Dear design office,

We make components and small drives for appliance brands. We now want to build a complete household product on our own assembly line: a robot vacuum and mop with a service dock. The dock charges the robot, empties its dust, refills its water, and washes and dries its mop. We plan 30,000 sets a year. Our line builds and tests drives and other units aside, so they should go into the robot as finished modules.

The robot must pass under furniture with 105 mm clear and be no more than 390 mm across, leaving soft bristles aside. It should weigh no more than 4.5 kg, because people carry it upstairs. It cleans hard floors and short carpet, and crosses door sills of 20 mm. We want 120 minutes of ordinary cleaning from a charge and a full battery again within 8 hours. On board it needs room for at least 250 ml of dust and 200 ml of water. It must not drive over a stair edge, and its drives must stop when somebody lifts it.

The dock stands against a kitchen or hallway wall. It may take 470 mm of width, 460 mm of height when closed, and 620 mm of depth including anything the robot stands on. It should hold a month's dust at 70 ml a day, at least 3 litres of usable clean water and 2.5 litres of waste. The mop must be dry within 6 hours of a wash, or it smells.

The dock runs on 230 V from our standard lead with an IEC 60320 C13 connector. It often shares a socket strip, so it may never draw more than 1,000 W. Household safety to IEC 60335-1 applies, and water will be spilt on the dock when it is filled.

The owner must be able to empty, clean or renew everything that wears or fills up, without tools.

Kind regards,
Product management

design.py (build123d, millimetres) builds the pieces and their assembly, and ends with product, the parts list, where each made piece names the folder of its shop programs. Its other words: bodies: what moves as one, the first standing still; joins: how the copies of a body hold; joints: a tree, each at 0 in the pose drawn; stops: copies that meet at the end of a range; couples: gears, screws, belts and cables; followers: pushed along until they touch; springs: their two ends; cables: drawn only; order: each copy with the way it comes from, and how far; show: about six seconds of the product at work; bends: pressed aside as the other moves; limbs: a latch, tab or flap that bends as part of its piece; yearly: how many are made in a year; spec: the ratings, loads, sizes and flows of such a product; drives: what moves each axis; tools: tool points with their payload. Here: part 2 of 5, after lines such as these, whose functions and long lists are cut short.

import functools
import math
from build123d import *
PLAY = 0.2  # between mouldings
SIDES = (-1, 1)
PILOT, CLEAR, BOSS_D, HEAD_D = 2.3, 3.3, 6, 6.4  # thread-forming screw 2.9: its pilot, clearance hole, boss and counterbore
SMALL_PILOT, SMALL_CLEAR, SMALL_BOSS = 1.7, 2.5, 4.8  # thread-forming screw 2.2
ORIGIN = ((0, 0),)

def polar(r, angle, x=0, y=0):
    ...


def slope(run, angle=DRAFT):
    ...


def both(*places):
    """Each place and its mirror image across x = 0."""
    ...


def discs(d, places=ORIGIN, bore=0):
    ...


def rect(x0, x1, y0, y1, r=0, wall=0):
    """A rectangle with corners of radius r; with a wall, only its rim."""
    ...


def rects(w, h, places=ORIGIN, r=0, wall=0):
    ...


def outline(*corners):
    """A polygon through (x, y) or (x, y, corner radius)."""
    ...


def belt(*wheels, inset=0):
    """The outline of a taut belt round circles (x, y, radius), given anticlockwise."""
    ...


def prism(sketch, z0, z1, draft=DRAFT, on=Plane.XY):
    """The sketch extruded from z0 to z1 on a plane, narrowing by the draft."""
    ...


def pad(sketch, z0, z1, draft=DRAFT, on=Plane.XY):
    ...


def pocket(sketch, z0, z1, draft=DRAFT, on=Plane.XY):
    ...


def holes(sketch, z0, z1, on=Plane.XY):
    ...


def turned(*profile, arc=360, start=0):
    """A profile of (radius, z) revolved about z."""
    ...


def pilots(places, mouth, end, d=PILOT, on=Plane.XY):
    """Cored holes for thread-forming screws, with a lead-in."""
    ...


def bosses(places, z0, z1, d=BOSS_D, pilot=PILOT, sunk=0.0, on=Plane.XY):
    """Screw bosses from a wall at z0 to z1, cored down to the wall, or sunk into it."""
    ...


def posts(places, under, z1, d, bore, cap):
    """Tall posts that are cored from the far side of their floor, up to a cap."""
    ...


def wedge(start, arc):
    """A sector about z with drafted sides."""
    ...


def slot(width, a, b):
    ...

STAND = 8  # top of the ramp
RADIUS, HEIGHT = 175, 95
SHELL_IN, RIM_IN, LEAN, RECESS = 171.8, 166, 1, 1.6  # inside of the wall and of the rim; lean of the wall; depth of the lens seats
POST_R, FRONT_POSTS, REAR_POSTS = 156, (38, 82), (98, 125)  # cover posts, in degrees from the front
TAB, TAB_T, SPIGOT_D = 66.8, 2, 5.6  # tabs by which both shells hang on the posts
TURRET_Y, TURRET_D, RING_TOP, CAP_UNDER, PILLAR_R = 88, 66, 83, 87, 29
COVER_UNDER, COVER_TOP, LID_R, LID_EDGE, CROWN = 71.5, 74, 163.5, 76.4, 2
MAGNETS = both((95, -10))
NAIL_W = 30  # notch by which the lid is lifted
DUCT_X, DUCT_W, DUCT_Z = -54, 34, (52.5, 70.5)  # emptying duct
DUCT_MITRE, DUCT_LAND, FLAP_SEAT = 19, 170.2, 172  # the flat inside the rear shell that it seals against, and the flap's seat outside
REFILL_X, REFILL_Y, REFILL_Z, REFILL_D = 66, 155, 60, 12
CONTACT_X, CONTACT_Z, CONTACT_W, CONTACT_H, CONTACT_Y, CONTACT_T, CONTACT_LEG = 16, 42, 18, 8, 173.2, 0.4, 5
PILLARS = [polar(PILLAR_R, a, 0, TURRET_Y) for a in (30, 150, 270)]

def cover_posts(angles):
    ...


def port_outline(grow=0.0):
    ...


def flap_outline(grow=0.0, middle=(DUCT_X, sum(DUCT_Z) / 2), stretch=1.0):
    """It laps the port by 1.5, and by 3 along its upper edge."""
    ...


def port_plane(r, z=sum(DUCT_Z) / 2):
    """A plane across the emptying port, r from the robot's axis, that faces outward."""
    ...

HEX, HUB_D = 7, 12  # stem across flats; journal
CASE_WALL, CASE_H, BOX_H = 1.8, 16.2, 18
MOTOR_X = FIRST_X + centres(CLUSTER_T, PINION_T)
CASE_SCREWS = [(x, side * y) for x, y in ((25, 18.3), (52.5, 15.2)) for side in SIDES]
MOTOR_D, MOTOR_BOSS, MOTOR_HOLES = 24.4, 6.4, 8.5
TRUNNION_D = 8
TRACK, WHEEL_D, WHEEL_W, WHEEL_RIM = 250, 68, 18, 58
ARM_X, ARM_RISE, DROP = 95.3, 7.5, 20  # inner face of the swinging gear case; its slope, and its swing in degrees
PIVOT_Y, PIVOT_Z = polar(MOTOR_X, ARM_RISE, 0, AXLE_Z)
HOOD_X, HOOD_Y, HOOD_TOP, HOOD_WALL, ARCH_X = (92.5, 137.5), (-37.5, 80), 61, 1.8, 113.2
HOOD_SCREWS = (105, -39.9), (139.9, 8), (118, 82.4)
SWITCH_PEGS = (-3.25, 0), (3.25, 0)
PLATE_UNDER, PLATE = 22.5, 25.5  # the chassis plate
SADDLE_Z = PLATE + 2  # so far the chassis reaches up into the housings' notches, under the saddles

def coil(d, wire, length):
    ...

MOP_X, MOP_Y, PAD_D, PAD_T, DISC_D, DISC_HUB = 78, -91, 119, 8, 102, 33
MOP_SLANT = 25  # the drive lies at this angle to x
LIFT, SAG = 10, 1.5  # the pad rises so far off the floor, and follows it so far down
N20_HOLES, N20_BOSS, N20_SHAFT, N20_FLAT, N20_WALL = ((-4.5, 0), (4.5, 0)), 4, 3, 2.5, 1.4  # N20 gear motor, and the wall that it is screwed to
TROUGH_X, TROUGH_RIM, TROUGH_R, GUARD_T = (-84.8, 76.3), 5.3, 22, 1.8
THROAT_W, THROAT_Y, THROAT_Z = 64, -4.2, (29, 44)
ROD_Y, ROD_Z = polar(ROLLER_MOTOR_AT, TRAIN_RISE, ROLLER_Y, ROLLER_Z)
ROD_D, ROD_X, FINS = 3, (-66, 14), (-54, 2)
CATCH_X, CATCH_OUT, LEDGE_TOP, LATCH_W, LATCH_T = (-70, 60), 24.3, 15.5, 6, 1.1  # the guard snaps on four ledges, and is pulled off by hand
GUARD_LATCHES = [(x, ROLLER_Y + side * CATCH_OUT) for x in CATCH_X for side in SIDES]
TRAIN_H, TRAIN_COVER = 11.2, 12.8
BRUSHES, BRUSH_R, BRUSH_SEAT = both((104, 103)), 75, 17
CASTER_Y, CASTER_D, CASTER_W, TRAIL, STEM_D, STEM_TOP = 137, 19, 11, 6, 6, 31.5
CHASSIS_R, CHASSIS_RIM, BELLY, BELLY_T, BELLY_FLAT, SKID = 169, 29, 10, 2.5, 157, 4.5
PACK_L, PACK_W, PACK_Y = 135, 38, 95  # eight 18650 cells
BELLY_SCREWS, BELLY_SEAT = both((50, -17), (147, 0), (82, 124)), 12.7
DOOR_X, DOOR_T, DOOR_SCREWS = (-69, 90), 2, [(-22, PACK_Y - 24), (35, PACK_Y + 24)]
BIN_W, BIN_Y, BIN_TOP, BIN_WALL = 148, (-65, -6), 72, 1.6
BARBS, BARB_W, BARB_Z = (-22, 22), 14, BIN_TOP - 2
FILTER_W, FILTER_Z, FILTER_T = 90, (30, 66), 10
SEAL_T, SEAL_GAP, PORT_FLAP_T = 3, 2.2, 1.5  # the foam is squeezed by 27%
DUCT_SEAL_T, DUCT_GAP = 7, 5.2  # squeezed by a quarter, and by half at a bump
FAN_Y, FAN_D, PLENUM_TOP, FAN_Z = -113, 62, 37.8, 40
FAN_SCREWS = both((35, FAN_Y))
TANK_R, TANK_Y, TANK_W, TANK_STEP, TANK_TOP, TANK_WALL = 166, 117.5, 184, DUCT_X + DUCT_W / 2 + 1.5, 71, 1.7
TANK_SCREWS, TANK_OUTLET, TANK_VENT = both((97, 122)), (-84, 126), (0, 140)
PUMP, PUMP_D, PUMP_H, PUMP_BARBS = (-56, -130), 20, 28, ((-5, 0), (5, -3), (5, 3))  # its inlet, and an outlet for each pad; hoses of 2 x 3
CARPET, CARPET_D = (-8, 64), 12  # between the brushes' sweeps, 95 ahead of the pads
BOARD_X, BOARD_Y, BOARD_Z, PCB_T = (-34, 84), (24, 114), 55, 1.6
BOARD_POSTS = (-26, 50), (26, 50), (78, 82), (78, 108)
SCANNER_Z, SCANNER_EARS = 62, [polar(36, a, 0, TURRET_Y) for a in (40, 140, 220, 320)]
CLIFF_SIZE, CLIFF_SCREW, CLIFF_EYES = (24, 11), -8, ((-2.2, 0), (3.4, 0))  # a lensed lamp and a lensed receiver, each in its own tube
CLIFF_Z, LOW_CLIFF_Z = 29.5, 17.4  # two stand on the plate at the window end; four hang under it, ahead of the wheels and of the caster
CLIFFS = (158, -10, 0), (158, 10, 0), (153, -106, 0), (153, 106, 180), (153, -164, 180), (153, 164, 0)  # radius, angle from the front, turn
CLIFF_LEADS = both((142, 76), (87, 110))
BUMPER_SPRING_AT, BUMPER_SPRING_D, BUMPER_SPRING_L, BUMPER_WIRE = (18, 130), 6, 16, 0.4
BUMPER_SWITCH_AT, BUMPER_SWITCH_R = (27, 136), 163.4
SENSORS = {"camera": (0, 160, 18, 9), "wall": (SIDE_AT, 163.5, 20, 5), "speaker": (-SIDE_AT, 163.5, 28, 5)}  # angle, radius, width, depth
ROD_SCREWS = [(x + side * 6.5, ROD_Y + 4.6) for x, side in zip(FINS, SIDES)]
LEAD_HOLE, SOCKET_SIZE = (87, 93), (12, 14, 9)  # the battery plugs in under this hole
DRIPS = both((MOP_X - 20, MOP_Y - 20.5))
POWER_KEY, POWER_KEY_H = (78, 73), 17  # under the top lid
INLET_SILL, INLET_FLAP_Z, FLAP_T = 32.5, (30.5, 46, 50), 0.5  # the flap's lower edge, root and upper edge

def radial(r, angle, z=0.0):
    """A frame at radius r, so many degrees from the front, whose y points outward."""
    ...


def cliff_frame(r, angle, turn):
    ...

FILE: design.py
def eye_tubes(frame, z0, z1, through):
    """A shroud whose web keeps the lamp's light off the receiver."""
    lamp, receiver = CLIFF_EYES
    pad(rect(lamp[0] - 3.4, receiver[0] + 3.8, -3.8, 3.8, 1.5).moved(frame), z0, z1)
    for wide, eye in ((4.2, lamp), (5, receiver)):
        pocket(rects(wide, 5, [eye]).moved(frame), through, z1)


def mop_frame(side):
    return Location((side * MOP_X, MOP_Y, PLATE), 90 - side * (90 - MOP_SLANT))


def spots(frame, places):
    return [tuple((frame * Location(place)).position)[:2] for place in places]


def module_screws():
    """Screws that come up through the chassis: the large ones, and the small."""
    return both(*HOOD_SCREWS) + TANK_SCREWS, [p for side in SIDES for p in spots(mop_frame(side), CASE_SCREWS[:3])] + FAN_SCREWS


def roller_opening(front, back, reach, motor_x):
    """Room for the floating frame, its fins and its drive."""
    with BuildSketch() as sketch:
        add(rect(TROUGH_X[0] - 4, TROUGH_X[1] + TRAIN_COVER + 2.6, front, back, 2))
        add(rect(motor_x, TROUGH_X[1] + TRAIN_COVER + 2.6, back - 5, reach, 2))
        add(rects(4.2, 2 * (ROD_Y + 5.5 - back), [(x, back) for x in FINS]))
        add(rects(LATCH_W + 4, 5.2, GUARD_LATCHES))
    return sketch.sketch


def wheel_opening(side, arm_front, wheel_front, arm_back):
    x0, x1, x2 = (side * x for x in (ARM_X - 0.7, ARM_X + BOX_H + 1.4, TRACK / 2 + WHEEL_W / 2 + 1.4))
    x3 = x1 + side * 1.5
    return outline((x0, arm_front), (x1, arm_front), (x1, wheel_front), (x2, wheel_front), (x2, 42), (x3, 42), (x3, arm_back), (x0, arm_back))


def make_chassis():
    large, small = module_screws()
    well = lambda grow: rects(PACK_L + 1.6 + 2 * grow, PACK_W + 1.2 + 2 * grow, [(0, PACK_Y)], 1 + grow)
    with BuildPart() as chassis:
        pad(discs(2 * CHASSIS_R), PLATE_UNDER, PLATE, 0)
        for first, last in ((35, 127.5), (140, 220), (232.5, 325)):  # rim, open at the bumpers' springs and switches
            add(turned((CHASSIS_R - 1.9, PLATE), (CHASSIS_R, PLATE), (CHASSIS_R - 0.1, CHASSIS_RIM), (CHASSIS_R - 1.7, CHASSIS_RIM), arc=last - first, start=first - 90))
        for first, last in ((36, 47), (62, 73), (86, 127)):  # inner wall, open at the sensors, the vents and the dock's fittings
            for start in (first - 90, -last - 90):
                add(turned((CHASSIS_R - 1.9, PLATE), (CHASSIS_R, PLATE), (CHASSIS_R - 0.4, TAB - 3), (CHASSIS_R - 1.5, TAB - 3)).intersect(wedge(start, last - first)))
        # posts for the shells, the top cover and the main board
        posts(cover_posts(FRONT_POSTS + REAR_POSTS), PLATE_UNDER, TAB - 0.1, 8.6, 5, 8.5)
        pad(discs(SPIGOT_D, cover_posts(FRONT_POSTS + REAR_POSTS)), TAB - 0.1, TAB + TAB_T + PLAY, 0)
        pilots(cover_posts(FRONT_POSTS + REAR_POSTS), TAB + TAB_T + PLAY, TAB - 7)
        posts(BOARD_POSTS, PLATE_UNDER, BOARD_Z, 6.4, 3.4, 7.5)
        pilots(BOARD_POSTS, BOARD_Z, BOARD_Z - 6, SMALL_PILOT)
        # battery well, with a rest for the board
        pad(well(2), PLATE_UNDER, DUCT_Z[0])
        pocket(well(0), PLATE_UNDER, BELLY + DOOR_T + PACK_W + PLAY)
        pad(rects(PACK_L - 6, 1.8, [(0, PACK_Y + side * (PACK_W / 2 + 1.6)) for side in SIDES]), PLATE_UNDER, BELLY_SEAT + 2)
        pad(rects(8, 1.4, [(BOARD_X[0] + 6, BOARD_Y[1] - 2)]), DUCT_Z[0], BOARD_Z, 0)
        # wheel wells, with the pilots that enter the housings' notches
        for side in SIDES:
            holes(wheel_opening(side, -24.5, -35, PIVOT_Y + 12), PLATE_UNDER, PLATE)
            for x, d in ((HOOD_X[0] + 1, TRUNNION_D), (HOOD_X[1] - 1, MOTOR_D)):
                pad(rects(2, d - PLAY, [(side * x, PIVOT_Y)]), PLATE, SADDLE_Z)
        # roller bay and the saddles of its pivot rod
        holes(roller_opening(-5.4, 45.2, ROD_Y + 15, 30.5), PLATE_UNDER, PLATE)
        for x, side, end in zip(FINS, SIDES, ROD_X):
            saddle = prism(rects(2.2, 8, [(x + side * 3.3, ROD_Y)]), PLATE, ROD_Z + ROD_D / 2 - 0.3)
            add(saddle.cut(prism(slot(ROD_D + 0.05, (ROD_Y, ROD_Z), (ROD_Y, HEIGHT)), -RADIUS, RADIUS, 0, Plane.YZ)))
            pad(rects(1.6, 6, [(end + side * 1.1, ROD_Y)]), PLATE, ROD_Z + 2)
        bosses(ROD_SCREWS, PLATE, ROD_Z + ROD_D / 2, 5.6, sunk=1)
        # seats of the bin, the mop drives, the side brush motors, the caster and the pump
        for side in SIDES:
            pad(rects(2.2, 44, [(side * (BIN_W / 2 + 1), sum(BIN_Y) / 2)]), PLATE, PLATE + 32)
            pad(rects(8, 1.6, [(side * 54, BIN_Y[0] - 0.7)]), PLATE, PLATE + 5)
            holes(discs(HUB_D + 2, spots(mop_frame(side), ORIGIN)), PLATE_UNDER, PLATE)
            holes(discs(TRUNNION_D + PLAY, spots(mop_frame(side), [(MOTOR_X, 0)])), PLATE_UNDER, PLATE)
        pad(discs(20.4, BRUSHES), PLATE_UNDER, BRUSH_SEAT - N20_WALL)
        pocket(discs(16.8, BRUSHES), PLATE, BRUSH_SEAT)
        holes(discs(N20_BOSS + 0.2, BRUSHES), 0, BRUSH_SEAT)
        holes(discs(1.8, [(x + dx, y) for x, y in BRUSHES for dx, _ in N20_HOLES]), 0, BRUSH_SEAT)
        pad(discs(STEM_D + 3.8, [(0, CASTER_Y)]), PLATE, STEM_TOP)
        pocket(discs(STEM_D + 0.2, [(0, CASTER_Y)]), PLATE_UNDER, STEM_TOP)
        pad(discs(PUMP_D + 3.4, [PUMP], PUMP_D + 0.1), PLATE, PLATE + 9)
        pad(discs(5.6, DRIPS), PLATE, PLATE + 5)
        holes(discs(1.8, DRIPS), PLATE_UNDER, PLATE)
        pocket(discs(3.1, DRIPS), PLATE + 5, PLATE)  # the hoses are cemented in
        # sensors, bumper switches and bumper springs
        for frame in (cliff_frame(*cliff) for cliff in CLIFFS[:2]):
            bosses(spots(frame, [(CLIFF_SCREW, 0)]), PLATE, CLIFF_Z, SMALL_BOSS, SMALL_PILOT, 1.5)
            eye_tubes(frame, PLATE, CLIFF_Z - 0.1, PLATE_UNDER)
            pad(rects(4, 1.4, [(CLIFF_SIZE[0] / 2 - 3, side * (CLIFF_SIZE[1] / 2 + 0.85)) for side in SIDES]).moved(frame), PLATE, CLIFF_Z + 1)
        for frame in (cliff_frame(*cliff) for cliff in CLIFFS[2:]):
            bosses(spots(frame, [(CLIFF_SCREW, 0)]), PLATE_UNDER, LOW_CLIFF_Z + PCB_T, SMALL_BOSS, SMALL_PILOT, 1.9)
            pad(rects(6, 1.4, [(0, side * (CLIFF_SIZE[1] / 2 + 0.85)) for side in SIDES]).moved(frame), PLATE_UNDER, LOW_CLIFF_Z + 0.4)
        for angle, r, width, depth in SENSORS.values():
            pad(rects(width + 3, depth + 3, wall=1.45).moved(radial(r, angle)), PLATE, PLATE + 7)
        holes(discs(CARPET_D + 0.05, [CARPET]), PLATE_UNDER, PLATE)
        for switch_at, spring_at in ((side * a, side * b) for a, b in zip(BUMPER_SWITCH_AT, BUMPER_SPRING_AT) for side in SIDES):
            pad(discs(1.9, spots(radial(BUMPER_SWITCH_R, switch_at), SWITCH_PEGS)), PLATE, PLATE + 3, 0)
            half, back = BUMPER_SPRING_D / 2 + PLAY, -BUMPER_SPRING_L
            channel = outline((-half - 1.5, -4), (-half - 1.5, back - 1.5), (half + 1.5, back - 1.5), (half + 1.5, -4), (half, -4), (half, back), (-half, back), (-half, -4))
            pad(channel.moved(radial(SHELL_IN - 0.1, spring_at)), PLATE, PLATE + 7)
        # half cups that locate the fan duct and the water tank by their screw bosses
        for x, y in FAN_SCREWS + TANK_SCREWS:
            pad(discs(BOSS_D + 3.6, [(x, y)], BOSS_D + 0.8) & rect(x - math.copysign(0.5, x), 2 * x, y - 6, y + 6), PLATE, PLATE + 2.5, 2)
        # ribs beside the roller bay and the wheel wells
        pad(rect(-88, 88, BELLY_SCREWS[0][1] - 0.9, BELLY_SCREWS[0][1] + 0.9), PLATE_UNDER, BELLY_SEAT + 2)
        pad(rects(1.8, 52, both(BELLY_SCREWS[3])), PLATE_UNDER, BELLY_SEAT + 2)
        # screws and leads that pass the plate
        bosses(BELLY_SCREWS + DOOR_SCREWS, PLATE_UNDER, BELLY_SEAT + 1.8, sunk=0.5)
        holes(discs(CLEAR, large), PLATE_UNDER, PLATE)
        holes(discs(SMALL_CLEAR, small), PLATE_UNDER, PLATE)
        holes(discs(8, [LEAD_HOLE, *CLIFF_LEADS]), PLATE_UNDER, PLATE)
    return chassis.part


def belly_outline(inset=0.0):
    """It keeps clear of the pads."""
    with BuildSketch() as sketch:
        Circle(CHASSIS_R - 1 - inset)
        add(rect(-RADIUS, RADIUS, -RADIUS, -43 + inset), mode=Mode.SUBTRACT)
        add(discs(PAD_D + 5 + 2 * inset, both((MOP_X, MOP_Y))), mode=Mode.SUBTRACT)
    return sketch.sketch


def belly_body(inset=0.0, floor=0.0):
    r, z = BELLY_FLAT - inset / 4, BELLY + floor
    return prism(belly_outline(inset), PLATE_UNDER, BELLY - 1, 2) & turned((0, z), (r, z), (r + 20, z + 20), (0, z + 20))


def door_outline(inset=0.0):
    with BuildSketch() as sketch:
        add(rect(DOOR_X[0] + inset, DOOR_X[1] - inset, PACK_Y - PACK_W / 2 - 0.7 + inset, PACK_Y + PACK_W / 2 + 0.7 - inset, 2 - inset))
        add(discs(13 - 2 * inset, DOOR_SCREWS))
    return sketch.sketch


def screw_cups(places):
    pad(discs(HEAD_D + 3.6, places), BELLY + 1, BELLY_SEAT + 1.8)
    pocket(discs(HEAD_D, places), BELLY, BELLY_SEAT, 2)
    holes(discs(CLEAR, places), BELLY, PLATE_UNDER)


def make_bottom_cover():
    """The robot takes a step caster first: the slanted rim lifts it, and skids carry the edge past the caster and the roller."""
    with BuildPart() as cover:
        add(belly_body())
        add(belly_body(2, BELLY_T), mode=Mode.SUBTRACT)
        screw_cups(BELLY_SCREWS)
        for opening in (roller_opening(-7, 45.6, ROD_Y + 8, TROUGH_X[1] - 1), *(wheel_opening(side, -21, -31, PIVOT_Y) for side in SIDES),
                        discs(21, BRUSHES), discs(37, [(0, CASTER_Y)]), discs(CARPET_D + 1, [CARPET]), door_outline()):
            holes(opening, BELLY, BELLY + BELLY_T + 1)
        for cliff in CLIFFS[2:]:
            eye_tubes(cliff_frame(*cliff), BELLY + 1, LOW_CLIFF_Z - PLAY, BELLY)
        for x, (front, first, last, back) in ((22, (120, 130, 146, 155)), (40, (51, 54, 57, 73))):
            side_view = prism(outline((front, BELLY), (first, SKID), (last, SKID), (back, BELLY)), -RADIUS, RADIUS, 0, Plane.YZ)
            add([prism(rects(2, RADIUS, [(side * x, first)]), BELLY, 0) & side_view for side in SIDES])
    return cover.part


def make_battery_door():
    with BuildPart() as door:
        pad(door_outline(PLAY), BELLY, BELLY + DOOR_T, 0)
        screw_cups(DOOR_SCREWS)
    return door.part


def make_top_cover():
    places, seat = cover_posts(FRONT_POSTS + REAR_POSTS), TAB + TAB_T + PLAY
    bin_opening = lambda wall: rect(-BIN_W / 2 - 0.5 - wall, BIN_W / 2 + 0.5 + wall, BIN_Y[0] - 0.5 - wall, BIN_Y[1] + 0.5 + wall, 5.5 + wall)
    with BuildPart() as cover:
        pad(discs(2 * LID_R - 0.6), COVER_UNDER, COVER_TOP, 0)
        pad(discs(HEAD_D + 3.6, places), COVER_UNDER, seat, 2)
        pocket(discs(HEAD_D, places), COVER_TOP, seat + 2, 2)
        holes(discs(CLEAR, places), seat, COVER_TOP)
        pad(discs(9, MAGNETS), COVER_UNDER, COVER_TOP - 3.2, 0)
        holes(discs(6.05, MAGNETS), COVER_TOP - 2, COVER_TOP)
        bosses(SCANNER_EARS, COVER_UNDER, SCANNER_Z + 2, SMALL_BOSS, SMALL_PILOT)
        pad(rects(DUCT_W - 8, 1.4, [(DUCT_X, y) for y in (20, 80, 130)]), COVER_UNDER, DUCT_Z[1], 0)  # hold the emptying duct down
        pad(rects(1.4, 30, [(DUCT_X + side * (DUCT_W / 2 + 0.85), y) for side in SIDES for y in (16, 92)]), COVER_UNDER, COVER_UNDER - 6)
        holes(bin_opening(0), COVER_UNDER, COVER_TOP)
        holes(discs(51, [(0, TURRET_Y)]), COVER_UNDER, COVER_TOP)
        holes(discs(SMALL_CLEAR, PILLARS), COVER_UNDER, COVER_TOP)
        holes(discs(11, [POWER_KEY]), COVER_UNDER, COVER_TOP)
        pad(rect(-NAIL_W / 2 - 2, NAIL_W / 2 + 2, 1.6 - LID_R, 14 - LID_R, 3), COVER_UNDER, COVER_UNDER - 2, 0)  # dip under the lid's notch
        holes(rect(-NAIL_W / 2, NAIL_W / 2, -RADIUS, 12 - LID_R, 2), COVER_UNDER, COVER_TOP)
    return cover.part


def bin_outline(inset=0.0, wall=0):
    return rect(inset - BIN_W / 2, BIN_W / 2 - inset, BIN_Y[0] + inset, BIN_Y[1] - inset, 5 - inset, wall)


def inlet_outline(grow=0.0):
    return rect(4 - THROAT_W / 2 - grow, THROAT_W / 2 - 4 + grow, THROAT_Z[0] + 1 - grow, THROAT_Z[1] + 1 + grow, 2 + grow)


def filter_outline(grow=0.0):
    return rect(4 - FILTER_W / 2 - grow, FILTER_W / 2 - 4 + grow, FILTER_Z[0] + 4 - grow, FILTER_Z[1] - 4 + grow, 2 + grow)


def bin_openings():
    back = lambda sketch: prism(sketch, -BIN_Y[1] + 3, -40, 0, Plane.XZ)
    front = lambda sketch: prism(sketch, -BIN_Y[0] - 2.6, 110, 0, Plane.XZ)
    inlet, catches = rect(4 - THROAT_W / 2, THROAT_W / 2 - 4, INLET_SILL, THROAT_Z[1] + 1, 2), [rects(BARB_W + 1, 2.4, [(x, BARB_Z - 1.1)]) for x in BARBS]
    return [(back(sketch), "+Y") for sketch in (inlet, port_outline(), *catches)] + [(front(sketch), "-Y") for sketch in (filter_outline(), *catches)]


def make_dust_bin():
    inside = BIN_Y[0] + BIN_WALL + 0.5
    with BuildPart() as bin_:
        pad(bin_outline(), BIN_TOP, PLATE)
        chamfer(bin_.edges().group_by(Axis.Z)[0], 1.3)  # leads in between the seals
        pocket(bin_outline(BIN_WALL), BIN_TOP, PLATE + BIN_WALL)
        for side in SIDES:  # guides of the filter
            x, y = FILTER_W / 2 + 0.1, inside + FILTER_T + 0.1
            guide = outline(*((side * u, v) for u, v in ((x, inside - 1), (x + 2.2, inside - 1), (x + 2.2, y + 2.2), (x - 4, y + 2.2), (x - 4, y), (x, y))))
            pad(guide, PLATE + 1, FILTER_Z[1] - 4)
            pad(rects(1.4, FILTER_T, [(side * 25, inside + FILTER_T / 2 - 1)]), PLATE + 1, FILTER_Z[0], 0)
        add([room for room, _ in bin_openings()], mode=Mode.SUBTRACT)
    return bin_.part


def barb_rooms():
    """Between each barb and the plate."""
    return [(prism(rect(x - BARB_W / 2, x + BARB_W / 2, y - side * (BIN_WALL + 0.5), y + side * 40), BARB_Z, BIN_TOP, 0), out) for x in BARBS for side, y, out in zip(SIDES, BIN_Y, ("-Y", "+Y"))]


def make_bin_lid():
    """The bin is lifted out by it; its barbs let go when the bin's long wall is bowed outward."""
    middle = sum(BIN_Y) / 2
    with BuildPart() as lid:
        pad(bin_outline(), BIN_TOP, BIN_TOP + BIN_WALL, 0)
        pad(bin_outline(BIN_WALL + 0.1, 1.3), BIN_TOP, BIN_TOP - 5.5)
        for side, y in zip(SIDES, BIN_Y):
            root, tip = y - side * (BIN_WALL + 0.3), y - side * (BIN_WALL - 0.6)
            for x in BARBS:
                pad(outline((root, BARB_Z), (tip, BARB_Z), (tip, BARB_Z - 0.5), (root, BARB_Z - 2)), x - BARB_W / 2, x + BARB_W / 2, 0, Plane.YZ)
        for side in SIDES:  # finger wells
            pad(rects(22, 30, [(side * 14, middle + 3)], 6), BIN_TOP, BIN_TOP - 9, 3)
            pocket(rects(22 - 2 * BIN_WALL, 30 - 2 * BIN_WALL, [(side * 14, middle + 3)], 4.5), BIN_TOP + BIN_WALL, BIN_TOP - 9 + BIN_WALL, 3)
        pad(rects(60, 1.4, [(0, BIN_Y[0] + 8)]), BIN_TOP, FILTER_Z[1])
        end, back, x, y = BIN_WALL + 0.4 - BIN_W / 2, BIN_Y[1] - BIN_WALL - 0.4, DUCT_X + DUCT_W / 2, BIN_Y[1] - 15
        pad(outline((end, y), (x, y), (x, back), (x + 1.8, back), (x + 1.8, y - 1.8), (end, y - 1.8)), BIN_TOP, PLATE + 11)  # a well, through which the dock draws from the bin's floor
    return lid.part


def gasket(shape, width=3.5, thickness=SEAL_T):
    with BuildPart() as seal:
        pad(shape(width), 0, thickness, 0)
        holes(shape(0), 0, thickness)
    return seal.part


def make_inlet_seal():
    return gasket(inlet_outline)


def make_port_seal():
    return gasket(port_outline)


def make_filter_seal():
    return gasket(filter_outline)


def make_fan_seal():
    return gasket(lambda grow: discs(30 + 2 * grow), 8)


def make_dust_flap():
    """Shuts the emptying port from outside until the dock draws it open; it hangs by its upper edge."""
    with BuildPart() as flap:
        pad(flap_outline(middle=(0, 0), stretch=1.02), 0, PORT_FLAP_T, 0)
    return flap.part


def make_inlet_flap():
    """Hangs inside the bin by its upper edge, and keeps the dirt in when no air flows."""
    with BuildPart() as flap:
        pad(rect(2 - THROAT_W / 2, THROAT_W / 2 - 2, INLET_FLAP_Z[0], INLET_FLAP_Z[2], 2), 0, FLAP_T, 0)
    return flap.part


DUCT_FRONT = BIN_Y[1] + SEAL_GAP - 0.05
DUCT_END = port_plane(DUCT_LAND - DUCT_GAP).origin.Y


def make_emptying_duct():
    high, length = DUCT_Z[1] - DUCT_Z[0], DUCT_END - DUCT_FRONT
    with BuildPart() as duct:
        pad(rects(DUCT_W, high, r=3, wall=1.5), 0, length + DUCT_W, 0)
        split(bisect_by=Plane((0, 0, length), z_dir=(math.sin(math.radians(DUCT_MITRE)), 0, math.cos(math.radians(DUCT_MITRE)))), keep=Keep.BOTTOM)
    return duct.part


def make_duct_seal():
    """Between the duct's end and the rear shell."""
    return gasket(lambda grow: rects(29.5 + 2 * grow, 12 + 2 * grow, r=2 + grow), 5.5, DUCT_SEAL_T)


PLENUM_Y = BIN_Y[0] - SEAL_GAP + 0.35


def plenum_body(inset=0.0):
    tall = prism(rect(inset - 47, 47 - inset, -80 + inset, PLENUM_Y + 0.2 - inset, 3 - inset), PLATE, 68 - inset)
    return tall.fuse(prism(slot(66 - 2 * inset, (0, FAN_Y), (0, FAN_Y + 10)), PLATE, PLENUM_TOP - inset), prism(rect(inset - 30, 30 - inset, -100, -73), PLATE, PLENUM_TOP - inset))


def plenum_opening():
    return prism(filter_outline(), -PLENUM_Y + 3, 20, 0, Plane.XZ)


def make_fan_duct():
    with BuildPart() as duct:
        add(plenum_body())
        pad(discs(SMALL_BOSS + 0.3, FAN_SCREWS), PLATE, FAN_Z)
        add([plenum_body(1.7), plenum_opening()], mode=Mode.SUBTRACT)
        holes(discs(30, [(0, FAN_Y)]), PLENUM_TOP - 2, PLENUM_TOP)
        pilots(FAN_SCREWS, FAN_Z, FAN_Z - 5.5, SMALL_PILOT)
        pilots(FAN_SCREWS, PLATE, PLATE + 7.5, SMALL_PILOT)
    return duct.part


def tank_outline(inset=0.0, left=-TANK_W / 2):
    with BuildSketch() as sketch:
        Circle(TANK_R - inset)
        add(rect(left + inset, TANK_W / 2 - inset, TANK_Y + inset, RADIUS), mode=Mode.INTERSECT)
        fillet(sketch.vertices(), 5 - inset)
    return sketch.sketch


def refill_room():
    return prism(discs(REFILL_D + 0.05, [(REFILL_X, REFILL_Z)]), 14 - REFILL_Y, -200, 0, Plane.XZ)


def make_water_tank():
    foot = PLATE + TANK_WALL
    with BuildPart() as tank:
        for inset, feature in ((0, pad), (TANK_WALL, pocket)):
            feature(tank_outline(inset), foot, DUCT_Z[0] - inset)
            feature(tank_outline(inset, TANK_STEP), foot, TANK_TOP - inset)
        pad(discs(6, [TANK_OUTLET]), DUCT_Z[0] - 1, foot + 1.5)  # dip tube
        pad(discs(5.4, [TANK_OUTLET]), DUCT_Z[0], DUCT_Z[0] + 5)  # the hose is cemented into this socket
        pocket(discs(3.1, [TANK_OUTLET]), DUCT_Z[0] + 5, foot)
        holes(discs(3, [TANK_VENT]), TANK_TOP - 2, TANK_TOP)
        add(refill_room(), mode=Mode.SUBTRACT)
    return tank.part


def make_tank_base():
    top = PLATE + TANK_WALL
    with BuildPart() as base:
        pad(tank_outline(), PLATE, top, 0)
        pad(rect(-TANK_SCREWS[1][0] - 3.2, TANK_SCREWS[1][0] + 3.2, TANK_SCREWS[1][1] - 3.2, TANK_SCREWS[1][1] + 3.2, 3), PLATE, top, 0)
        add(prism(tank_outline(TANK_WALL + 0.1), top, top + 1.2, 0).cut(prism(tank_outline(TANK_WALL + 1.3), 0, HEIGHT, 0)))  # locates the weld
        pad(discs(BOSS_D, TANK_SCREWS), top, PLATE + 10)
        pilots(TANK_SCREWS, PLATE, PLATE + 8.5)
        pad(discs(15.4, [(0, CASTER_Y)]), top, STEM_TOP + 6.5)  # clears the caster's stem
        pocket(discs(12, [(0, CASTER_Y)]), PLATE, STEM_TOP + 4.8)
    return base.part


def make_charging_strip():
    half, t = CONTACT_W / 2, CONTACT_T
    with BuildPart() as strip:
        with BuildSketch(Plane.XZ):
            add(outline((-half, -CONTACT_LEG), (t - half, -CONTACT_LEG), (t - half, 0, 2 * t), (half - t, 0, 2 * t), (half - t, -CONTACT_LEG), (half, -CONTACT_LEG), (half, t, 3 * t), (-half, t, 3 * t)))
        extrude(amount=CONTACT_H / 2, both=True)
        holes(discs(2), -1, 1)
    return strip.part


def board(width, depth, fixings, hole=2.4):
    with BuildPart() as pcb:
        pad(rects(width, depth, r=2), 0, PCB_T, 0)
        holes(discs(hole, fixings), 0, PCB_T)
    return pcb.part


BOARD_MIDDLE = sum(BOARD_X) / 2, sum(BOARD_Y) / 2
BOARD_CUT = -22, 45  # the leads to the left go down at this corner
BOARD_CORNERS = (BOARD_CUT[0], BOARD_Y[0]), (BOARD_X[1], BOARD_Y[0]), (BOARD_X[1], BOARD_Y[1]), (BOARD_X[0], BOARD_Y[1]), (BOARD_X[0], BOARD_CUT[1]), BOARD_CUT
PLUGS = {"left mop": (-8, 28.5), "left sensors": (6, 28.5), "right sensors": (46.5, 28.5), "right mop": (60.5, 28.5), "fan": (74.5, 28.5),
         "pump": (-10, 35.5), "speaker": (-2, 35.5), "carpet": (7, 35.5), "camera": (58, 35.5), "wall": (71, 35.5), "leading": (80, 36),
         "left wheel": (-4, 42.5), "left brush": (10.5, 42.5), "roller": (19, 42.5), "scanner": (42, 56), "right wheel": (70, 62), "right brush": (66, 70),
         "left tail": (31, 35.5), "homing": (45.5, 35.5), "right tail": (46, 63), "battery": (66, 93), "charge": (69, 107)}
BOARD_HOLES = [(x - BOARD_MIDDLE[0], y - BOARD_MIDDLE[1]) for x, y in BOARD_POSTS]


def make_main_board():
    with BuildPart() as pcb:
        pad(outline(*((x - BOARD_MIDDLE[0], y - BOARD_MIDDLE[1], 2) for x, y in BOARD_CORNERS)), 0, PCB_T, 0)
        holes(discs(2.4, BOARD_HOLES), 0, PCB_T)
    return pcb.part


def make_cliff_board():
    return board(*CLIFF_SIZE, [(CLIFF_SCREW, 0)])


def make_bumper_spring():
    return coil(BUMPER_SPRING_D, BUMPER_WIRE, BUMPER_SPRING_L)


# ---- Dock. Its heights count from the floor.

DOCK_W, DOCK_Y, CORNER = 416, (60, 330), 25
FOOT_H, BAY_TOP, DECK_TOP, HOUSING_TOP, LID_TOP = 2, 130, 158, 406, 415
BAY_W, COLUMN_Y, BAY_BACK, BAY_CORNER, DOCK_WALL = 378, 90, 187, 40, 2.4
RAMP_Y, RAMP_NOSE, RAMP_KNEE, RAIL_Y, RAIL_TOP = -205, 3.6, -155, -88, 20
PEGS, PEG_D = both((198.5, 103)), 6
TRAY_W, TRAY_Y, TRAY_FLOOR, TRAY_WALL = 286, (14, 181), 1.6, 1.8
GUTTER_Y, GUTTER_W, SUMP, SUMP_UNDER = 167, 14, (85, 101, 168, 178.4), 0.2
GUIDE_PLAY, WHEEL_GUIDE_H, CASTER_GUIDE_H = 0.8, 4, 3
WASH_Y, BASIN_D, TRAY_PLAY = MOP_Y, PAD_D + 4, 0.3  # a basin lies under each pad of the docked robot
BASINS = both((MOP_X, WASH_Y))
NECK = (65, WASH_Y + 12), (111, -6)  # the tray runs forward to its basins between the wheels' guides
GUTTER = (MOP_X, WASH_Y + 20), (70, -32), (88, 0), (75.5, GUTTER_Y - 2.5)  # right half of its centre line, which passes beside the roller
TRAY_GATE, TRAY_GATE_D = (0, 10), 6  # stub under the tray's middle, through which it is moulded
ROOT_R, BASIN_BLEND = 0.6, 4  # radii at the foot of ribs and walls, and from the basins to the neck
TREAD_X, TREAD_L = 119, 80  # ribs that carry the wheels over the basins
SCOOP_W, SCOOP_Y, SCOOP_Z, SCOOP_WALL = 80, (146, 183), (10.5, 29), 1.6  # the drying duct's scoop slopes down under the robot's belly
DRYING_PLAY, DRYING_RIB_T, DRYING_RIBS = 0.6, 1.2, ((4, -72), (34, -36), (56, -24))  # its plate stands on ribs (x, front end)
DRYING_FRONT = NECK[0][1] + TRAY_PLAY + TRAY_WALL + DRYING_PLAY
FRAME_FLOOR = FOOT_H + DOCK_WALL
FRAME_POSTS, FEET = both((189, 214), (186, 305)), both((160, 196), (160, 316))
UNIT_Z, UNIT_PITCH = 12, 64
UNITS = {"water pump": (134, 210), "air pump": (134, 243), "heater": (134, 274), "valve": (134, 302), "dryer": (0, 221)}
SUPPLY, SUPPLY_SIZE, CONTROLLER, CONTROLLER_SIZE = (-126, 222), (84, 46), (-98, 287), (150, 70)
INLET, INLET_CUT = (-130, 74), (27.5, 32)  # IEC 60320 C14
BLOWER, BLOWER_Z, SUCTION_D = (30, 269), (18, 127), 36  # emptying fan
EXHAUST_Z, EXHAUST_EDGE, EXHAUST_HOOKS = 57, 39, (-35, 35)  # cover of the exhaust filter, outside the back wall: its middle, half its height, and its hooks
RISER, RISER_D, RISER_Z = (-34, 303), 26, (112, 342)
SPOUT_Z = STAND + sum(DUCT_Z) / 2
BEACON_W, BEACON_Z, BEACON_SCREWS = 260, 109, ((-30, 0), (30, 0))
PARTITION, PARTITION_T, LEAD_NOTCH = ((48, BAY_BACK + 1.6), (48, 213), (72, 226), (89, 246), (89, DOCK_Y[1] - 1.6)), 3.8, 116  # water to its right, open mains parts to its left
FLOOR_DRAINS = (188, 274), (100, 320), (130, 195), (197, 140), (-187, 258), (-60, 238), (-197, 140)
FITTING_D, BARB_D, WIDE_BARB_D = 8, 4.8, 6.8  # snap-in fittings; barbs for the hoses of 4 x 6 (clean water) and 6 x 8 (waste and air)
WASH_INLET, TRAY_DRAIN, TRAY_PROBE = (70, 16), (93, 16), (-52, 16)
NOZZLE_L = 37.6
NOZZLE = REFILL_X, STAND + REFILL_Z + slope(NOZZLE_L)
CHARGING_PINS = both((CONTACT_X, STAND + CONTACT_Z))
SPOUT_R, SPOUT_SEAL_T = 180.6, 8
DECK_HOLES, DECK_DRAINS = ((-187, 258), (110, 226), (105, 311)), both((135, 160))  # for the leads, over bare floor, and for the hoses, over the wet side
HOUSING_W, HOUSING_Y, HOUSING_WALL, HOUSING_DRAFT = 420, (58, 332), 3, 0.55  # at its rim

HOUSING_FLOOR = DECK_TOP + 3.5
DIP_Z, DIP_X, BEAD = 357, (133, 159), 8
HINGE_X, HINGE_Y, HINGE_Z, HINGE_PIN, EYE_R, LUG_T, LID_OPEN = 105, 339, 400, 4, 5.4, 4, 100
LUG_PITCH, HINGE_PIN_L = LUG_T + 0.1, 36
HINGE_W, BRIDGE_Z = 8 * LUG_PITCH + LUG_T, (LID_TOP - 3.2, LID_TOP - 0.4)
LID_LUGS, HOUSING_LUGS = ([side * (HINGE_X + k * LUG_PITCH) for side in SIDES for k in places] for places in ((-4, -2, 0, 2, 4), (-3, -1, 1, 3)))
HEEL_R, HEEL_DROP = 1.5, 10  # the heels meet the housing this far under the pins when the lid is open
HEEL_IN = HOUSING_Y[1] - slope(HOUSING_TOP - HINGE_Z + HEEL_DROP, HOUSING_DRAFT) + HEEL_R - HINGE_Y
HEEL = polar(math.hypot(HEEL_IN, HEEL_DROP), math.degrees(math.atan2(-HEEL_DROP, HEEL_IN)) + LID_OPEN, HINGE_Y, HINGE_Z)
BUTTON_D, BUTTON_PITCH, BUTTON_Z, PANEL_T, KEY_DEPTH = 10, 21, 383, 2.5, 9
BUTTONS = [((k - 1.5) * BUTTON_PITCH, BUTTON_Z - HOUSING_TOP) for k in range(4)]
KEY_SCREWS = (-44, 0), (44, 0)
VAT_X, VAT_Y, VAT_SIZE, VAT_H, VAT_WALL, VAT_CORNER = 135, 180, (122, 222), 188, 2.2, 14  # the two tanks
OUTLET, DOME_D, DOME_H, SPIGOTS, BAFFLE_H = (-4, -50), 30, 10.5, both((36, -70)), 36
VAT_STEP, VAT_LEDGE, TICK_X, TICKS = 1.6, 7, 20, (54, 72, 90)
VAT_FLANGE, VAT_LID, HANDLE_T, FILLER, FILLER_D = 4, 2.4, 4, (-25, 84), 40  # the filler stands clear of the latches and of the baffle's wall
LID_SEAL_T, LID_GAP, CLIP_Y, CLIP_W, CLIP_BEAD = 2, 1.4, 60, 30, 10.5  # the dirty tank's foam, as cut and as squeezed, and its latches
CLEAN_LEVEL, DIRTY_LEVEL = 296, 251
CHAMBER_W, CHAMBER_Y, CHAMBER_TOP, CHAMBER_WALL, COLLAR_UNDER, COLLAR_SKIRT = 114, (78, 322), 350, 3.2, 340, 8
FLUTES, FLUTE_W, FLUTE_DEPTH, HEAD_W, PANE_T, HOOD_H = (125, 200, 275), 50, 8, 132, 3, 32  # flutes stiffen the side walls against the suction
CHAMBER_FLOOR = HOUSING_FLOOR + CHAMBER_WALL
CHAMBER_SCREWS, HOUSING_SCREWS = both((44, 120), (44, 215)) + [(30, 310)], both((130, 312))
BAG_TOP_W, BAG_W, BAG_Y, BAG_UNDER, BAG_MOUTH = 89, 102, (86, 286), 190, (-14, 264)
FLEECE_T, SEAM_W, HOSE_D = 1, 7, RISER_D + 2.6
BAG_H = COLLAR_UNDER - BAG_UNDER
BAG_LEAN = math.degrees(math.atan2((BAG_W - BAG_TOP_W) / 2, BAG_H))
TUBES, UPRIGHT_D, UPRIGHT_Z = both((64, 71)), 7, (153, 352)
AIR_HOSE_D = 8
LEAD_HOLES, KEY_HOLE = both((105, 311)), (52, 68)
LEVEL_Z, LEVEL_SIZE = (196, 290), (22, 22, 9)  # where the clean tank is empty and the dirty one full
DOCK_PLUGS = {"mains": (-157, 316), "supply in": (-142, 316), "fan": (-104, 316), "heater": (-64, 316), "dryer heater": (-44, 316),
              "supply out": (-160, 257), "keys": (-147, 257), "levels": (-132, 257), "probe": (-120, 257), "beacon": (-110, 257),
              "charge": (-94, 257), "dryer": (-83, 257), "water pump": (-72, 257), "air pump": (-61, 257), "valve": (-45, 257)}


def dock_outline(inset=0.0, wall=0):
    return rect(inset - DOCK_W / 2, DOCK_W / 2 - inset, DOCK_Y[0] + inset, DOCK_Y[1] - inset, CORNER - inset, wall)


def corners(size, middle=(0, 0), edge=4):
    return [(middle[0] + a * (size[0] / 2 - edge), middle[1] + b * (size[1] / 2 - edge)) for a in SIDES for b in SIDES]


def unit_screws():
    return [(x + side * (UNIT_PITCH / 2 + 3 * (name == "dryer")), y) for name, (x, y) in UNITS.items() for side in SIDES]


def beside(line, distance):
    """The corners of a line that runs so far to the left of this one."""
    line = [Vector(*corner) for corner in line]
    normals = [(b - a).normalized().rotate(Axis.Z, 90) for a, b in zip(line, line[1:])]
    mitres = [(a + b) / (1 + a.dot(b)) for a, b in zip(normals[:1] + normals, normals + normals[-1:])]
    return [tuple(corner + distance * mitre)[:2] for corner, mitre in zip(line, mitres)]


def and_back(half):
    """The corners of a right half, and then those of the left."""
    return [*half, *((-x, y) for x, y in half[::-1])]


def tray_outline(inset=0.0):
    (_, front), (side, _) = NECK
    with BuildSketch() as sketch:
        add(rect(inset - TRAY_W / 2, TRAY_W / 2 - inset, TRAY_Y[0] + inset, TRAY_Y[1] - inset, 30 - inset))
        add(outline(*and_back(beside([(0, front), *NECK, (side, sum(TRAY_Y) / 2)], inset)[1:])))
        add(discs(BASIN_D + 2 * (TRAY_WALL + TRAY_PLAY - inset), BASINS))
        fillet(sketch.vertices().filter_by_position(Axis.Y, WASH_Y + 1, WASH_Y + BASIN_D / 2 + BASIN_BLEND), BASIN_BLEND + inset)
    return sketch.sketch


def sump_outline(inset=0.0):
    x0, x1, y0, y1 = SUMP
    return rect(x0 + inset, x1 - inset, y0 + inset, y1 - inset, 2 - inset)


def kerbs(mouth, throat, end, thickness, high):
    """A funnel of two low walls on the surface that the robot stands on."""
    corners = [mouth, throat, end] + [(x + thickness, y) for x, y in (end, throat, mouth)]
    for side in SIDES:
        pad(outline(*((side * x, y) for x, y in corners)), STAND, STAND + high, 2)


def round_roots(part, z, width, front, back):
    """Fillets where ribs and walls meet the level z."""
    level = part.edges().filter_by_position(Axis.Z, z - 0.01, z + 0.01).filter_by(Plane.XY)
    fillet(level.filter_by_position(Axis.X, -width / 2, width / 2).filter_by_position(Axis.Y, front, back), ROOT_R)


def ramp_body(inset=0.0):
    wide, narrow, step, back = DOCK_W / 2 - inset, BAY_W / 2 - 0.5 - inset, COLUMN_Y + 1 - inset, BAY_BACK - 2 - inset
    half = [(wide, RAMP_Y + inset, CORNER - inset), (wide, step), (narrow, step), (narrow, back, BAY_CORNER - inset)]
    plan = outline(*half, *((-x, *rest) for x, *rest in half[::-1]))
    side = lambda *top: prism(outline((RAMP_Y - 1, -1), (BAY_BACK, -1), *((y, z - inset, *r) for y, z, *r in top)), -DOCK_W, DOCK_W, 0, Plane.YZ)
    plate = prism(plan, 0, STAND + 1, 2) & side((BAY_BACK, STAND), (RAMP_KNEE - 6, STAND, 100), (RAMP_Y - 1, RAMP_NOSE))
    wedge = side((BAY_BACK, RAIL_TOP), (COLUMN_Y, RAIL_TOP), (RAIL_Y, STAND + 0.8), (RAMP_Y - 1, STAND + 0.8))
    return plate.fuse(*(prism(rect(s * (BAY_W / 2 - 2 + inset), s * wide, RAIL_Y + inset, step), 0, RAIL_TOP + 1, 2) & wedge for s in SIDES))


def make_ramp():
    with BuildPart() as ramp:
        add(ramp_body())
        add(ramp_body(2.4), mode=Mode.SUBTRACT)
        under_rails = ramp.faces().filter_by(lambda face: face.normal_at().Z < -0.9).group_by(Axis.Z)[-1]
        fillet(under_rails.edges(), ROOT_R)
        pad(rects(1.6, TRAY_Y[0] - RAMP_KNEE + 6, both(*((x, (TRAY_Y[0] + RAMP_KNEE) / 2) for x in (25, 75, TRACK / 2, 165)))), STAND - 2, 0)
        pad(rects(BAY_W - 30, 1.6, [(0, y) for y in (RAMP_KNEE, -100, -50, 0)]), STAND - 2, 0)
        pad(tray_outline(-2.2), STAND - 1, 0, 1)
        pocket(tray_outline(), STAND, TRAY_FLOOR, 1)
        round_roots(ramp, TRAY_FLOOR, TRAY_W, RAMP_Y, BAY_BACK)
        round_roots(ramp, STAND - 2.4, BAY_W - 29, RAMP_KNEE + 0.5, GUTTER_Y)
        pad(rects(15, 22, [(x, y - 3) for x, y in PEGS], 3), 0, FOOT_H, 0)  # tongues under the columns
        pad(discs(PEG_D, PEGS), FOOT_H, FRAME_FLOOR, 0)
        pad(discs(PEG_D, PEGS), FRAME_FLOOR, FRAME_FLOOR + 3, 15)
        holes(discs(16, both((DOCK_W / 2 - 10.5, RAIL_Y + 10))), STAND + 0.5, RAIL_TOP)
        holes(sump_outline(-TRAY_WALL - 0.4), 0, TRAY_FLOOR + 1)
        holes(discs(TRAY_GATE_D + 4, [TRAY_GATE]), 0, TRAY_FLOOR + 1)
        x = (TRACK - WHEEL_W) / 2 - GUIDE_PLAY  # guides between the wheels bring the robot onto the middle from 15 off
        kerbs((x - 14, -30), (x, -8), (x, TRAY_Y[0] - 4), -1.6, WHEEL_GUIDE_H)
    return ramp.part


def gutter_outline(inset=0.0):
    (x, y), *others = GUTTER
    line, half = and_back([(x, y + inset), *others]), GUTTER_W / 2 - inset
    return outline(*beside(line, -half), *beside(line, half)[::-1])


def make_wash_tray():
    """The pads aren't dipped: clean water wells up into them from a gutter, runs back over the floor and is drawn from the sump while they turn."""
    floor, ribs_top = TRAY_FLOOR + TRAY_WALL, STAND - SAG + PLAY
    with BuildPart() as tray:
        pad(tray_outline(TRAY_PLAY), STAND, TRAY_FLOOR, 1)
        fillet(tray.edges().group_by(Axis.Z)[0], ROOT_R)
        pocket(tray_outline(TRAY_PLAY + TRAY_WALL), STAND, floor, 1)
        pad(sump_outline(-TRAY_WALL), TRAY_FLOOR, SUMP_UNDER, 1)
        pocket(sump_outline(), floor, SUMP_UNDER + 1.6, 1)
        pad(discs(TRAY_GATE_D, [TRAY_GATE]), TRAY_FLOOR, SUMP_UNDER, 3)
        gutter = prism(gutter_outline() - gutter_outline(1.4), floor, STAND - PLAY, 1)
        weep = prism(rect(-0.6, 0.6, GUTTER_Y, TRAY_Y[1]), STAND, floor, 1)  # empties the gutter after a wash
        add(gutter - weep - prism(discs(BASIN_D, BASINS), ribs_top, STAND, 0))  # its wall is lower under the pads
        for x, y in BASINS:  # ribs that scrub the pads
            with BuildSketch() as ribs:
                with Locations((x, y)):
                    with PolarLocations(36, 5, start_angle=150, angular_range=300):
                        SlotOverall(42, 2)
                with Locations((math.copysign(TREAD_X, x), y)):
                    SlotOverall(TREAD_L, 2, rotation=90)
            pad(ribs.sketch, floor, ribs_top, 2)
        round_roots(tray, floor, TRAY_W, RAMP_Y, GUTTER_Y - GUTTER_W)
        x0, x1, y0, y1 = SUMP  # strainer round the sump
        comb = [(x0 + 1 + 3.6 * k, y0 - 2.6) for k in range(6)] + [(x1 + 3, y0 + 1 + 3.6 * k) for k in range(3)] + [(x0 - 4, y1 - 3.2)]
        pad(discs(2, comb), floor, STAND - PLAY, 2)
    return tray.part


def scoop_body(inset=0.0):
    """It lies against the bay's wall, over the dryer's slot."""
    (front, knee), (low, top), back = SCOOP_Y, SCOOP_Z, bay_wall(0, STAND).origin.Y - TRAY_PLAY
    side_view = outline((front, 0), (back + 1, 0), *beside([(back + 1, top), (knee, top), (front, low)], inset))
    return prism(rect(inset - SCOOP_W / 2, SCOOP_W / 2 - inset, front + inset, back), STAND - inset, top + 1) & prism(side_view, -SCOOP_W, SCOOP_W, 0, Plane.YZ)


def scoop_rooms():
    """The way down through the plate, and the mouth, which a side core forms."""
    edge, half = GUTTER[-1][1] - GUTTER_W / 2 - DRYING_PLAY - SCOOP_WALL, SCOOP_W / 2 - SCOOP_WALL - 0.3
    way_down = scoop_body(SCOOP_WALL) & prism(rect(-SCOOP_W, SCOOP_W, 0, edge), STAND - SCOOP_WALL, SCOOP_Z[1])
    core = prism(rect(-half, half, STAND + SCOOP_WALL - 0.4, SCOOP_Z[1] - SCOOP_WALL), -BAY_BACK - 30, -SCOOP_Y[0], on=Plane.XZ)
    return way_down, (core & scoop_body(SCOOP_WALL).fuse(prism(rect(-SCOOP_W, SCOOP_W, BAY_BACK, DOCK_Y[1]), 0, BAY_TOP, 0))).cut(way_down)


def make_drying_duct():
    """It lies loose in the bend of the gutter and leads the dryer's air along the tray's floor to the basins; caster and roller stand dry on it."""
    floor, under, back = TRAY_FLOOR + TRAY_WALL, STAND - SCOOP_WALL, SCOOP_Y[0] - 4
    within = lambda inset: outline(*beside(and_back(GUTTER), GUTTER_W / 2 + DRYING_PLAY + inset), *BASINS)
    with BuildSketch() as plate:
        add(within(0))
        add(rect(-TRAY_W, TRAY_W, DRYING_FRONT, GUTTER_Y), mode=Mode.INTERSECT)
        add(discs(BASIN_D, BASINS), mode=Mode.SUBTRACT)
    with BuildPart() as duct:
        pad(plate.sketch, STAND, floor, 1)
        pocket(within(DRYING_RIB_T), floor, under, 1)  # the skirt that is left shuts the air in
        for x, front in DRYING_RIBS:
            pad(rects(DRYING_RIB_T, back - front, both((x, (front + back) / 2))), under, floor, 1)
        x = CASTER_W / 2 + GUIDE_PLAY  # the caster runs between two guides
        kerbs((13, 60), (x, 105), (x, CASTER_Y + 6), 1.4, CASTER_GUIDE_H)
        add(scoop_body())
        add(scoop_rooms(), mode=Mode.SUBTRACT)
    return duct.part


def frame_outline(inset=0.0):
    outer, inner, front = DOCK_W / 2 - inset, BAY_W / 2 + inset, COLUMN_Y + inset
    half = [(outer, DOCK_Y[1] - inset, CORNER - inset), (outer, front, 4.5 - inset), (inner, front), (inner, BAY_BACK + inset, BAY_CORNER + inset)]
    return outline(*half, *((-x, *rest) for x, *rest in half[::-1]))


def bay_wall(x, z):
    """A frame on the bay's back wall, whose z points at the robot."""
    return Plane((x, BAY_BACK + slope(BAY_TOP - z), z), (1, 0, 0), (0, -1, -slope(1)))


def back_wall(x, z):
    return Plane((x, DOCK_Y[1] - slope(BAY_TOP - z), z), (-1, 0, 0), (0, 1, -slope(1)))


def frame_openings():
    inward = lambda sketch: (prism(sketch, -BAY_BACK - 6, 0, 0, Plane.XZ), "-Y")
    outward = lambda sketch: (prism(sketch, 6 - DOCK_Y[1], -DOCK_Y[1] - 60, 0, Plane.XZ), "+Y")
    return [inward(discs(RISER_D, [(DUCT_X, SPOUT_Z)])), inward(discs(6.1, CHARGING_PINS)), inward(discs(FITTING_D + 0.1, [NOZZLE, WASH_INLET, TRAY_DRAIN, TRAY_PROBE])),
            inward(rects(BEACON_W - 10, 14, [(0, BEACON_Z)], 2)), inward(rects(48, 10, [(UNITS["dryer"][0], UNIT_Z + 10)], 2)),
            outward(rects(*INLET_CUT, [INLET], 1)), outward(rects(90, 4, [(BLOWER[0], 30 + 9 * k) for k in range(7)], 1.5)),
            outward(rects(9, 2.2, [(BLOWER[0] + x, EXHAUST_Z + side * (EXHAUST_EDGE - 0.9)) for x in EXHAUST_HOOKS for side in SIDES]))]


def partition_outline():
    """Its foot: the centre line, thickened to both sides."""
    left, right = (beside(PARTITION, side * PARTITION_T / 2) for side in SIDES)
    return outline(*left, *right[::-1])


def make_bay_frame():
    with BuildPart() as frame:
        pad(frame_outline(), BAY_TOP, FOOT_H)
        pocket(frame_outline(DOCK_WALL), BAY_TOP, FRAME_FLOOR)
        for side in SIDES:  # the rounded upper corners of the bay
            x = BAY_W / 2
            gusset = rect(side * (x - 13), side * (x + 1.5), BAY_TOP - 14, BAY_TOP).cut(rect(side * (x - 40), side * (x + 0.2), BAY_TOP - 50, BAY_TOP - 1, 13))
            pad(gusset, -COLUMN_Y - 0.15, -COLUMN_Y - DOCK_WALL, 0, Plane.XZ)
            for angle in (58, 73):  # pilasters in its back corners
                x, y = polar(BAY_CORNER, angle, BAY_W / 2 - BAY_CORNER, BAY_BACK - BAY_CORNER)
                pad(rect(-1.2, 2.2, -2.2, 2.2).moved(Location((side * x, y), 90 - side * (90 - angle))), BAY_TOP, RAIL_TOP + 2)
        (x0, y0), (_, y1), *_, (x1, y2) = PARTITION
        ends = [rect(x - PARTITION_T / 2, x + PARTITION_T / 2, y - 4, y + 4) for x, y in ((x0, y0), (x1, y2))]
        add(prism(partition_outline().fuse(*ends).clean(), FRAME_FLOOR, BAY_TOP) & prism(frame_outline(DOCK_WALL / 2), BAY_TOP, FRAME_FLOOR))
        holes(rect(x0 - 3, x0 + 3, y0 + 7, y1 - 1), LEAD_NOTCH, BAY_TOP)  # the leads to the wet side climb over here
        holes(discs(9, FLOOR_DRAINS), FOOT_H, FRAME_FLOOR)
        posts(FRAME_POSTS, FOOT_H, BAY_TOP, 17, 12.6, DOCK_WALL)
        pad(discs(BOSS_D, FRAME_POSTS), BAY_TOP - 1, BAY_TOP - 10)
        pilots(FRAME_POSTS, BAY_TOP, BAY_TOP - 8.5)
        bosses(unit_screws(), FRAME_FLOOR, UNIT_Z, sunk=0.8)
        bosses(corners(SUPPLY_SIZE, SUPPLY) + corners(CONTROLLER_SIZE, CONTROLLER), FRAME_FLOOR, UNIT_Z, sunk=0.8)
        pad(discs(55, [BLOWER], 50.3), FRAME_FLOOR, BLOWER_Z[0] + 10)
        pad(discs(40, [BLOWER], 36), FRAME_FLOOR, BLOWER_Z[0] - 4)
        holes(discs(PEG_D - 0.08, PEGS), FOOT_H, FRAME_FLOOR)
        add([room for room, _ in frame_openings()], mode=Mode.SUBTRACT)
    return frame.part


def make_deck():
    floor, screws = BAY_TOP + 2.6, CHAMBER_SCREWS + HOUSING_SCREWS
    with BuildPart() as deck:
        pad(dock_outline(), DECK_TOP, BAY_TOP, 1)
        pocket(dock_outline(2.6), DECK_TOP, floor, 1)
        pad(rects(1.8, 170, both((100, 190), (170, 170))), floor, floor + 5)
        pad(rects(2, 50, both((104, 180), (164, 180))), floor, DECK_TOP)  # carry the tanks
        for d, place in ((SUCTION_D, BLOWER), (RISER_D + 1.2, RISER)):  # they rise to the seal under the bag chamber
            pad(discs(d + 5.2, [place]), floor, DECK_TOP)
            pocket(discs(d, [place]), BAY_TOP, DECK_TOP)
        posts(screws, BAY_TOP, DECK_TOP, 8, 4.2, 11.5)
        pilots(screws, DECK_TOP, DECK_TOP - 10)
        pad(rects(13, 30, [(x, y + 6) for x, y in PEGS], 2, 1.6), BAY_TOP, BAY_TOP - 5, 2)  # spigots in the columns
        holes(discs(CLEAR, FRAME_POSTS), BAY_TOP, floor)
        for d, high, place in zip((12, 24, 14), (10, 5, 5), DECK_HOLES):  # collars keep spilt water out of the frame; it drains into the tray
            pad(discs(d + 3.6, [place]), floor, floor + high)
            pocket(discs(d + 0.2, [place]), BAY_TOP, floor + high)
        holes(discs(8, DECK_DRAINS), BAY_TOP, floor)
    return deck.part


HOUSING_FRONT = Plane((0, HOUSING_Y[0], HOUSING_TOP), (1, 0, 0), (0, -1, -slope(1, HOUSING_DRAFT)))


def housing_outline(inset=0.0):
    return rect(inset - HOUSING_W / 2, HOUSING_W / 2 - inset, HOUSING_Y[0] + inset, HOUSING_Y[1] - inset, CORNER - inset)


def dip_outline(grow=0.0):
    """The dipped front edge, measured down from the rim."""
    depth, flat = HOUSING_TOP - DIP_Z, HOUSING_W / 2 - CORNER
    shift = grow * math.tan(math.atan2(depth, DIP_X[1] - DIP_X[0]) / 2)
    half = [(DIP_X[0] + shift, -depth - grow, 52 + grow), (DIP_X[1] + shift, -grow, 36 - grow), (flat + 4, -grow), (flat + 4, 30)]
    return outline(*half, *((-x, *rest) for x, *rest in half[::-1]))


def pin_rooms(d):
    return [(prism(discs(d, [(HINGE_Y, HINGE_Z)]), side * (HINGE_X - HINGE_W / 2 - 1), side * DOCK_W, 0, Plane.YZ), out) for side, out in zip(SIDES, ("-X", "+X"))]


def lugs(side_view, places, top=LID_TOP):
    """Hinge lugs that narrow downward from that height."""
    bar = prism(side_view, -DOCK_W, DOCK_W, 0, Plane.YZ)
    return [prism(rects(LUG_T, 80, [(x, HINGE_Y)]), top, top - 60) & bar for x in places]


def housing_openings():
    rooms = [(prism(dip_outline(), -HOUSING_WALL - 1, 60, 0, HOUSING_FRONT), "-Y")]
    return rooms + pin_rooms(HINGE_PIN + PLAY)


def chamber_seal_outline(grow=0.0):
    return belt((*BLOWER, SUCTION_D / 2 + 5.5 + grow), (*RISER, RISER_D / 2 + 5.5 + grow))


def make_chamber_seal():
    """Between the deck and the bag chamber: the fan draws no water from the housing's floor, and none runs down the riser."""
    with BuildPart() as seal:
        pad(chamber_seal_outline(), 0, 5, 0)
        holes(discs(SUCTION_D, [BLOWER]) + discs(RISER_D, [RISER]), 0, 5)
    return seal.part


def make_clear_housing():
    flat, valve = HOUSING_W / 2 - CORNER, (OUTLET[0] - VAT_X, OUTLET[1] + VAT_Y)
    with BuildPart() as housing:
        pad(housing_outline(), HOUSING_TOP, DECK_TOP, HOUSING_DRAFT)
        pad(dip_outline(BEAD) & rect(2 - flat, flat - 2, -100, -0.05), -1, 1.2, 0, HOUSING_FRONT)
        pocket(housing_outline(HOUSING_WALL), HOUSING_TOP, HOUSING_FLOOR, HOUSING_DRAFT)
        add(lugs(belt((HINGE_Y, HINGE_Z, EYE_R), (HOUSING_Y[1] - 1.5, HINGE_Z + EYE_R - 1, 1), (HOUSING_Y[1] - 2, HINGE_Z - 45, 1)), HOUSING_LUGS, HOUSING_TOP))
        for vat in (Location((side * VAT_X, VAT_Y)) for side in SIDES):  # slanted fins catch each tank before its valve meets the seat
            pad(rects(88, 2, [(0, 0.5 - VAT_SIZE[1] / 2)]).moved(vat), HOUSING_FLOOR, HOUSING_FLOOR + 6, 2)
            for turn, reach, places in ((0, VAT_SIZE[0], (-70, 50)), (180, VAT_SIZE[0], (-50, 70)), (90, VAT_SIZE[1], (0,)), (270, VAT_SIZE[1], (0,))):
                wall = reach / 2 - slope(VAT_H) + 0.3
                side_view = outline((wall, HOUSING_FLOOR), (wall + 0.3, HOUSING_FLOOR + 14), (wall + 3, HOUSING_FLOOR + 22), (wall + 4.2, HOUSING_FLOOR + 22), (wall + 4.6, HOUSING_FLOOR))
                fins = prism(side_view, -VAT_H, VAT_H, 0, Plane.XZ) & prism(rects(20, 2, [(wall, y) for y in places]), HOUSING_FLOOR, HOUSING_FLOOR + 23)
                add([fin.moved(vat * Rot(0, 0, turn)) for fin in fins.solids()])
        pad(discs(UPRIGHT_D + 5, TUBES), HOUSING_FLOOR, HOUSING_FLOOR + 3, 0)
        for d, places in ((10, LEAD_HOLES), (4, [KEY_HOLE])):  # collars, so that spilt water takes the drains and doesn't follow the leads
            pad(discs(d + 3.6, places), HOUSING_FLOOR, HOUSING_FLOOR + 8)
            pocket(discs(d + 0.2, places), DECK_TOP, HOUSING_FLOOR + 8)
        for d, places in ((AIR_HOSE_D - 0.3, TUBES[:1]), (UPRIGHT_D + 0.1, TUBES[1:]), (CLEAR, CHAMBER_SCREWS + HOUSING_SCREWS), (14.1, [valve]), (8, DECK_DRAINS)):
            holes(discs(d, places), DECK_TOP, HOUSING_FLOOR + 3)
        holes(chamber_seal_outline(0.6), DECK_TOP, HOUSING_FLOOR)
        add([room for room, _ in housing_openings()], mode=Mode.SUBTRACT)
    return housing.part


def make_dark_panel():
    with BuildPart() as panel:
        pad(dip_outline(BEAD - 2) & rect(-174, 174, -100, -0.5), -PANEL_T, 0, 0)
        pad(rect(-154, 154, -6, -1), 0, 1.2, 0)
        holes(discs(BUTTON_D + 0.4, BUTTONS), -PANEL_T, 0)
        bosses([(x, y + BUTTONS[0][1]) for x, y in KEY_SCREWS], -PANEL_T, -KEY_DEPTH, SMALL_BOSS, SMALL_PILOT)
    return panel.part


def make_button():
    r, back = BUTTON_D / 2, -PANEL_T - 0.3  # with this play it never holds its key down
    with BuildPart() as button:
        add(turned((0, 1.8), (r - 2, 1.8), (r - 0.1, 0.9), (r, back), (r + 1.2, back), (r + 1.2, back - 1), (r - 1.3, back - 1), (r - 1.5, 0.2), (1.4, 0.4), (1.2, 5 - KEY_DEPTH), (0, 5 - KEY_DEPTH)))
    return button.part
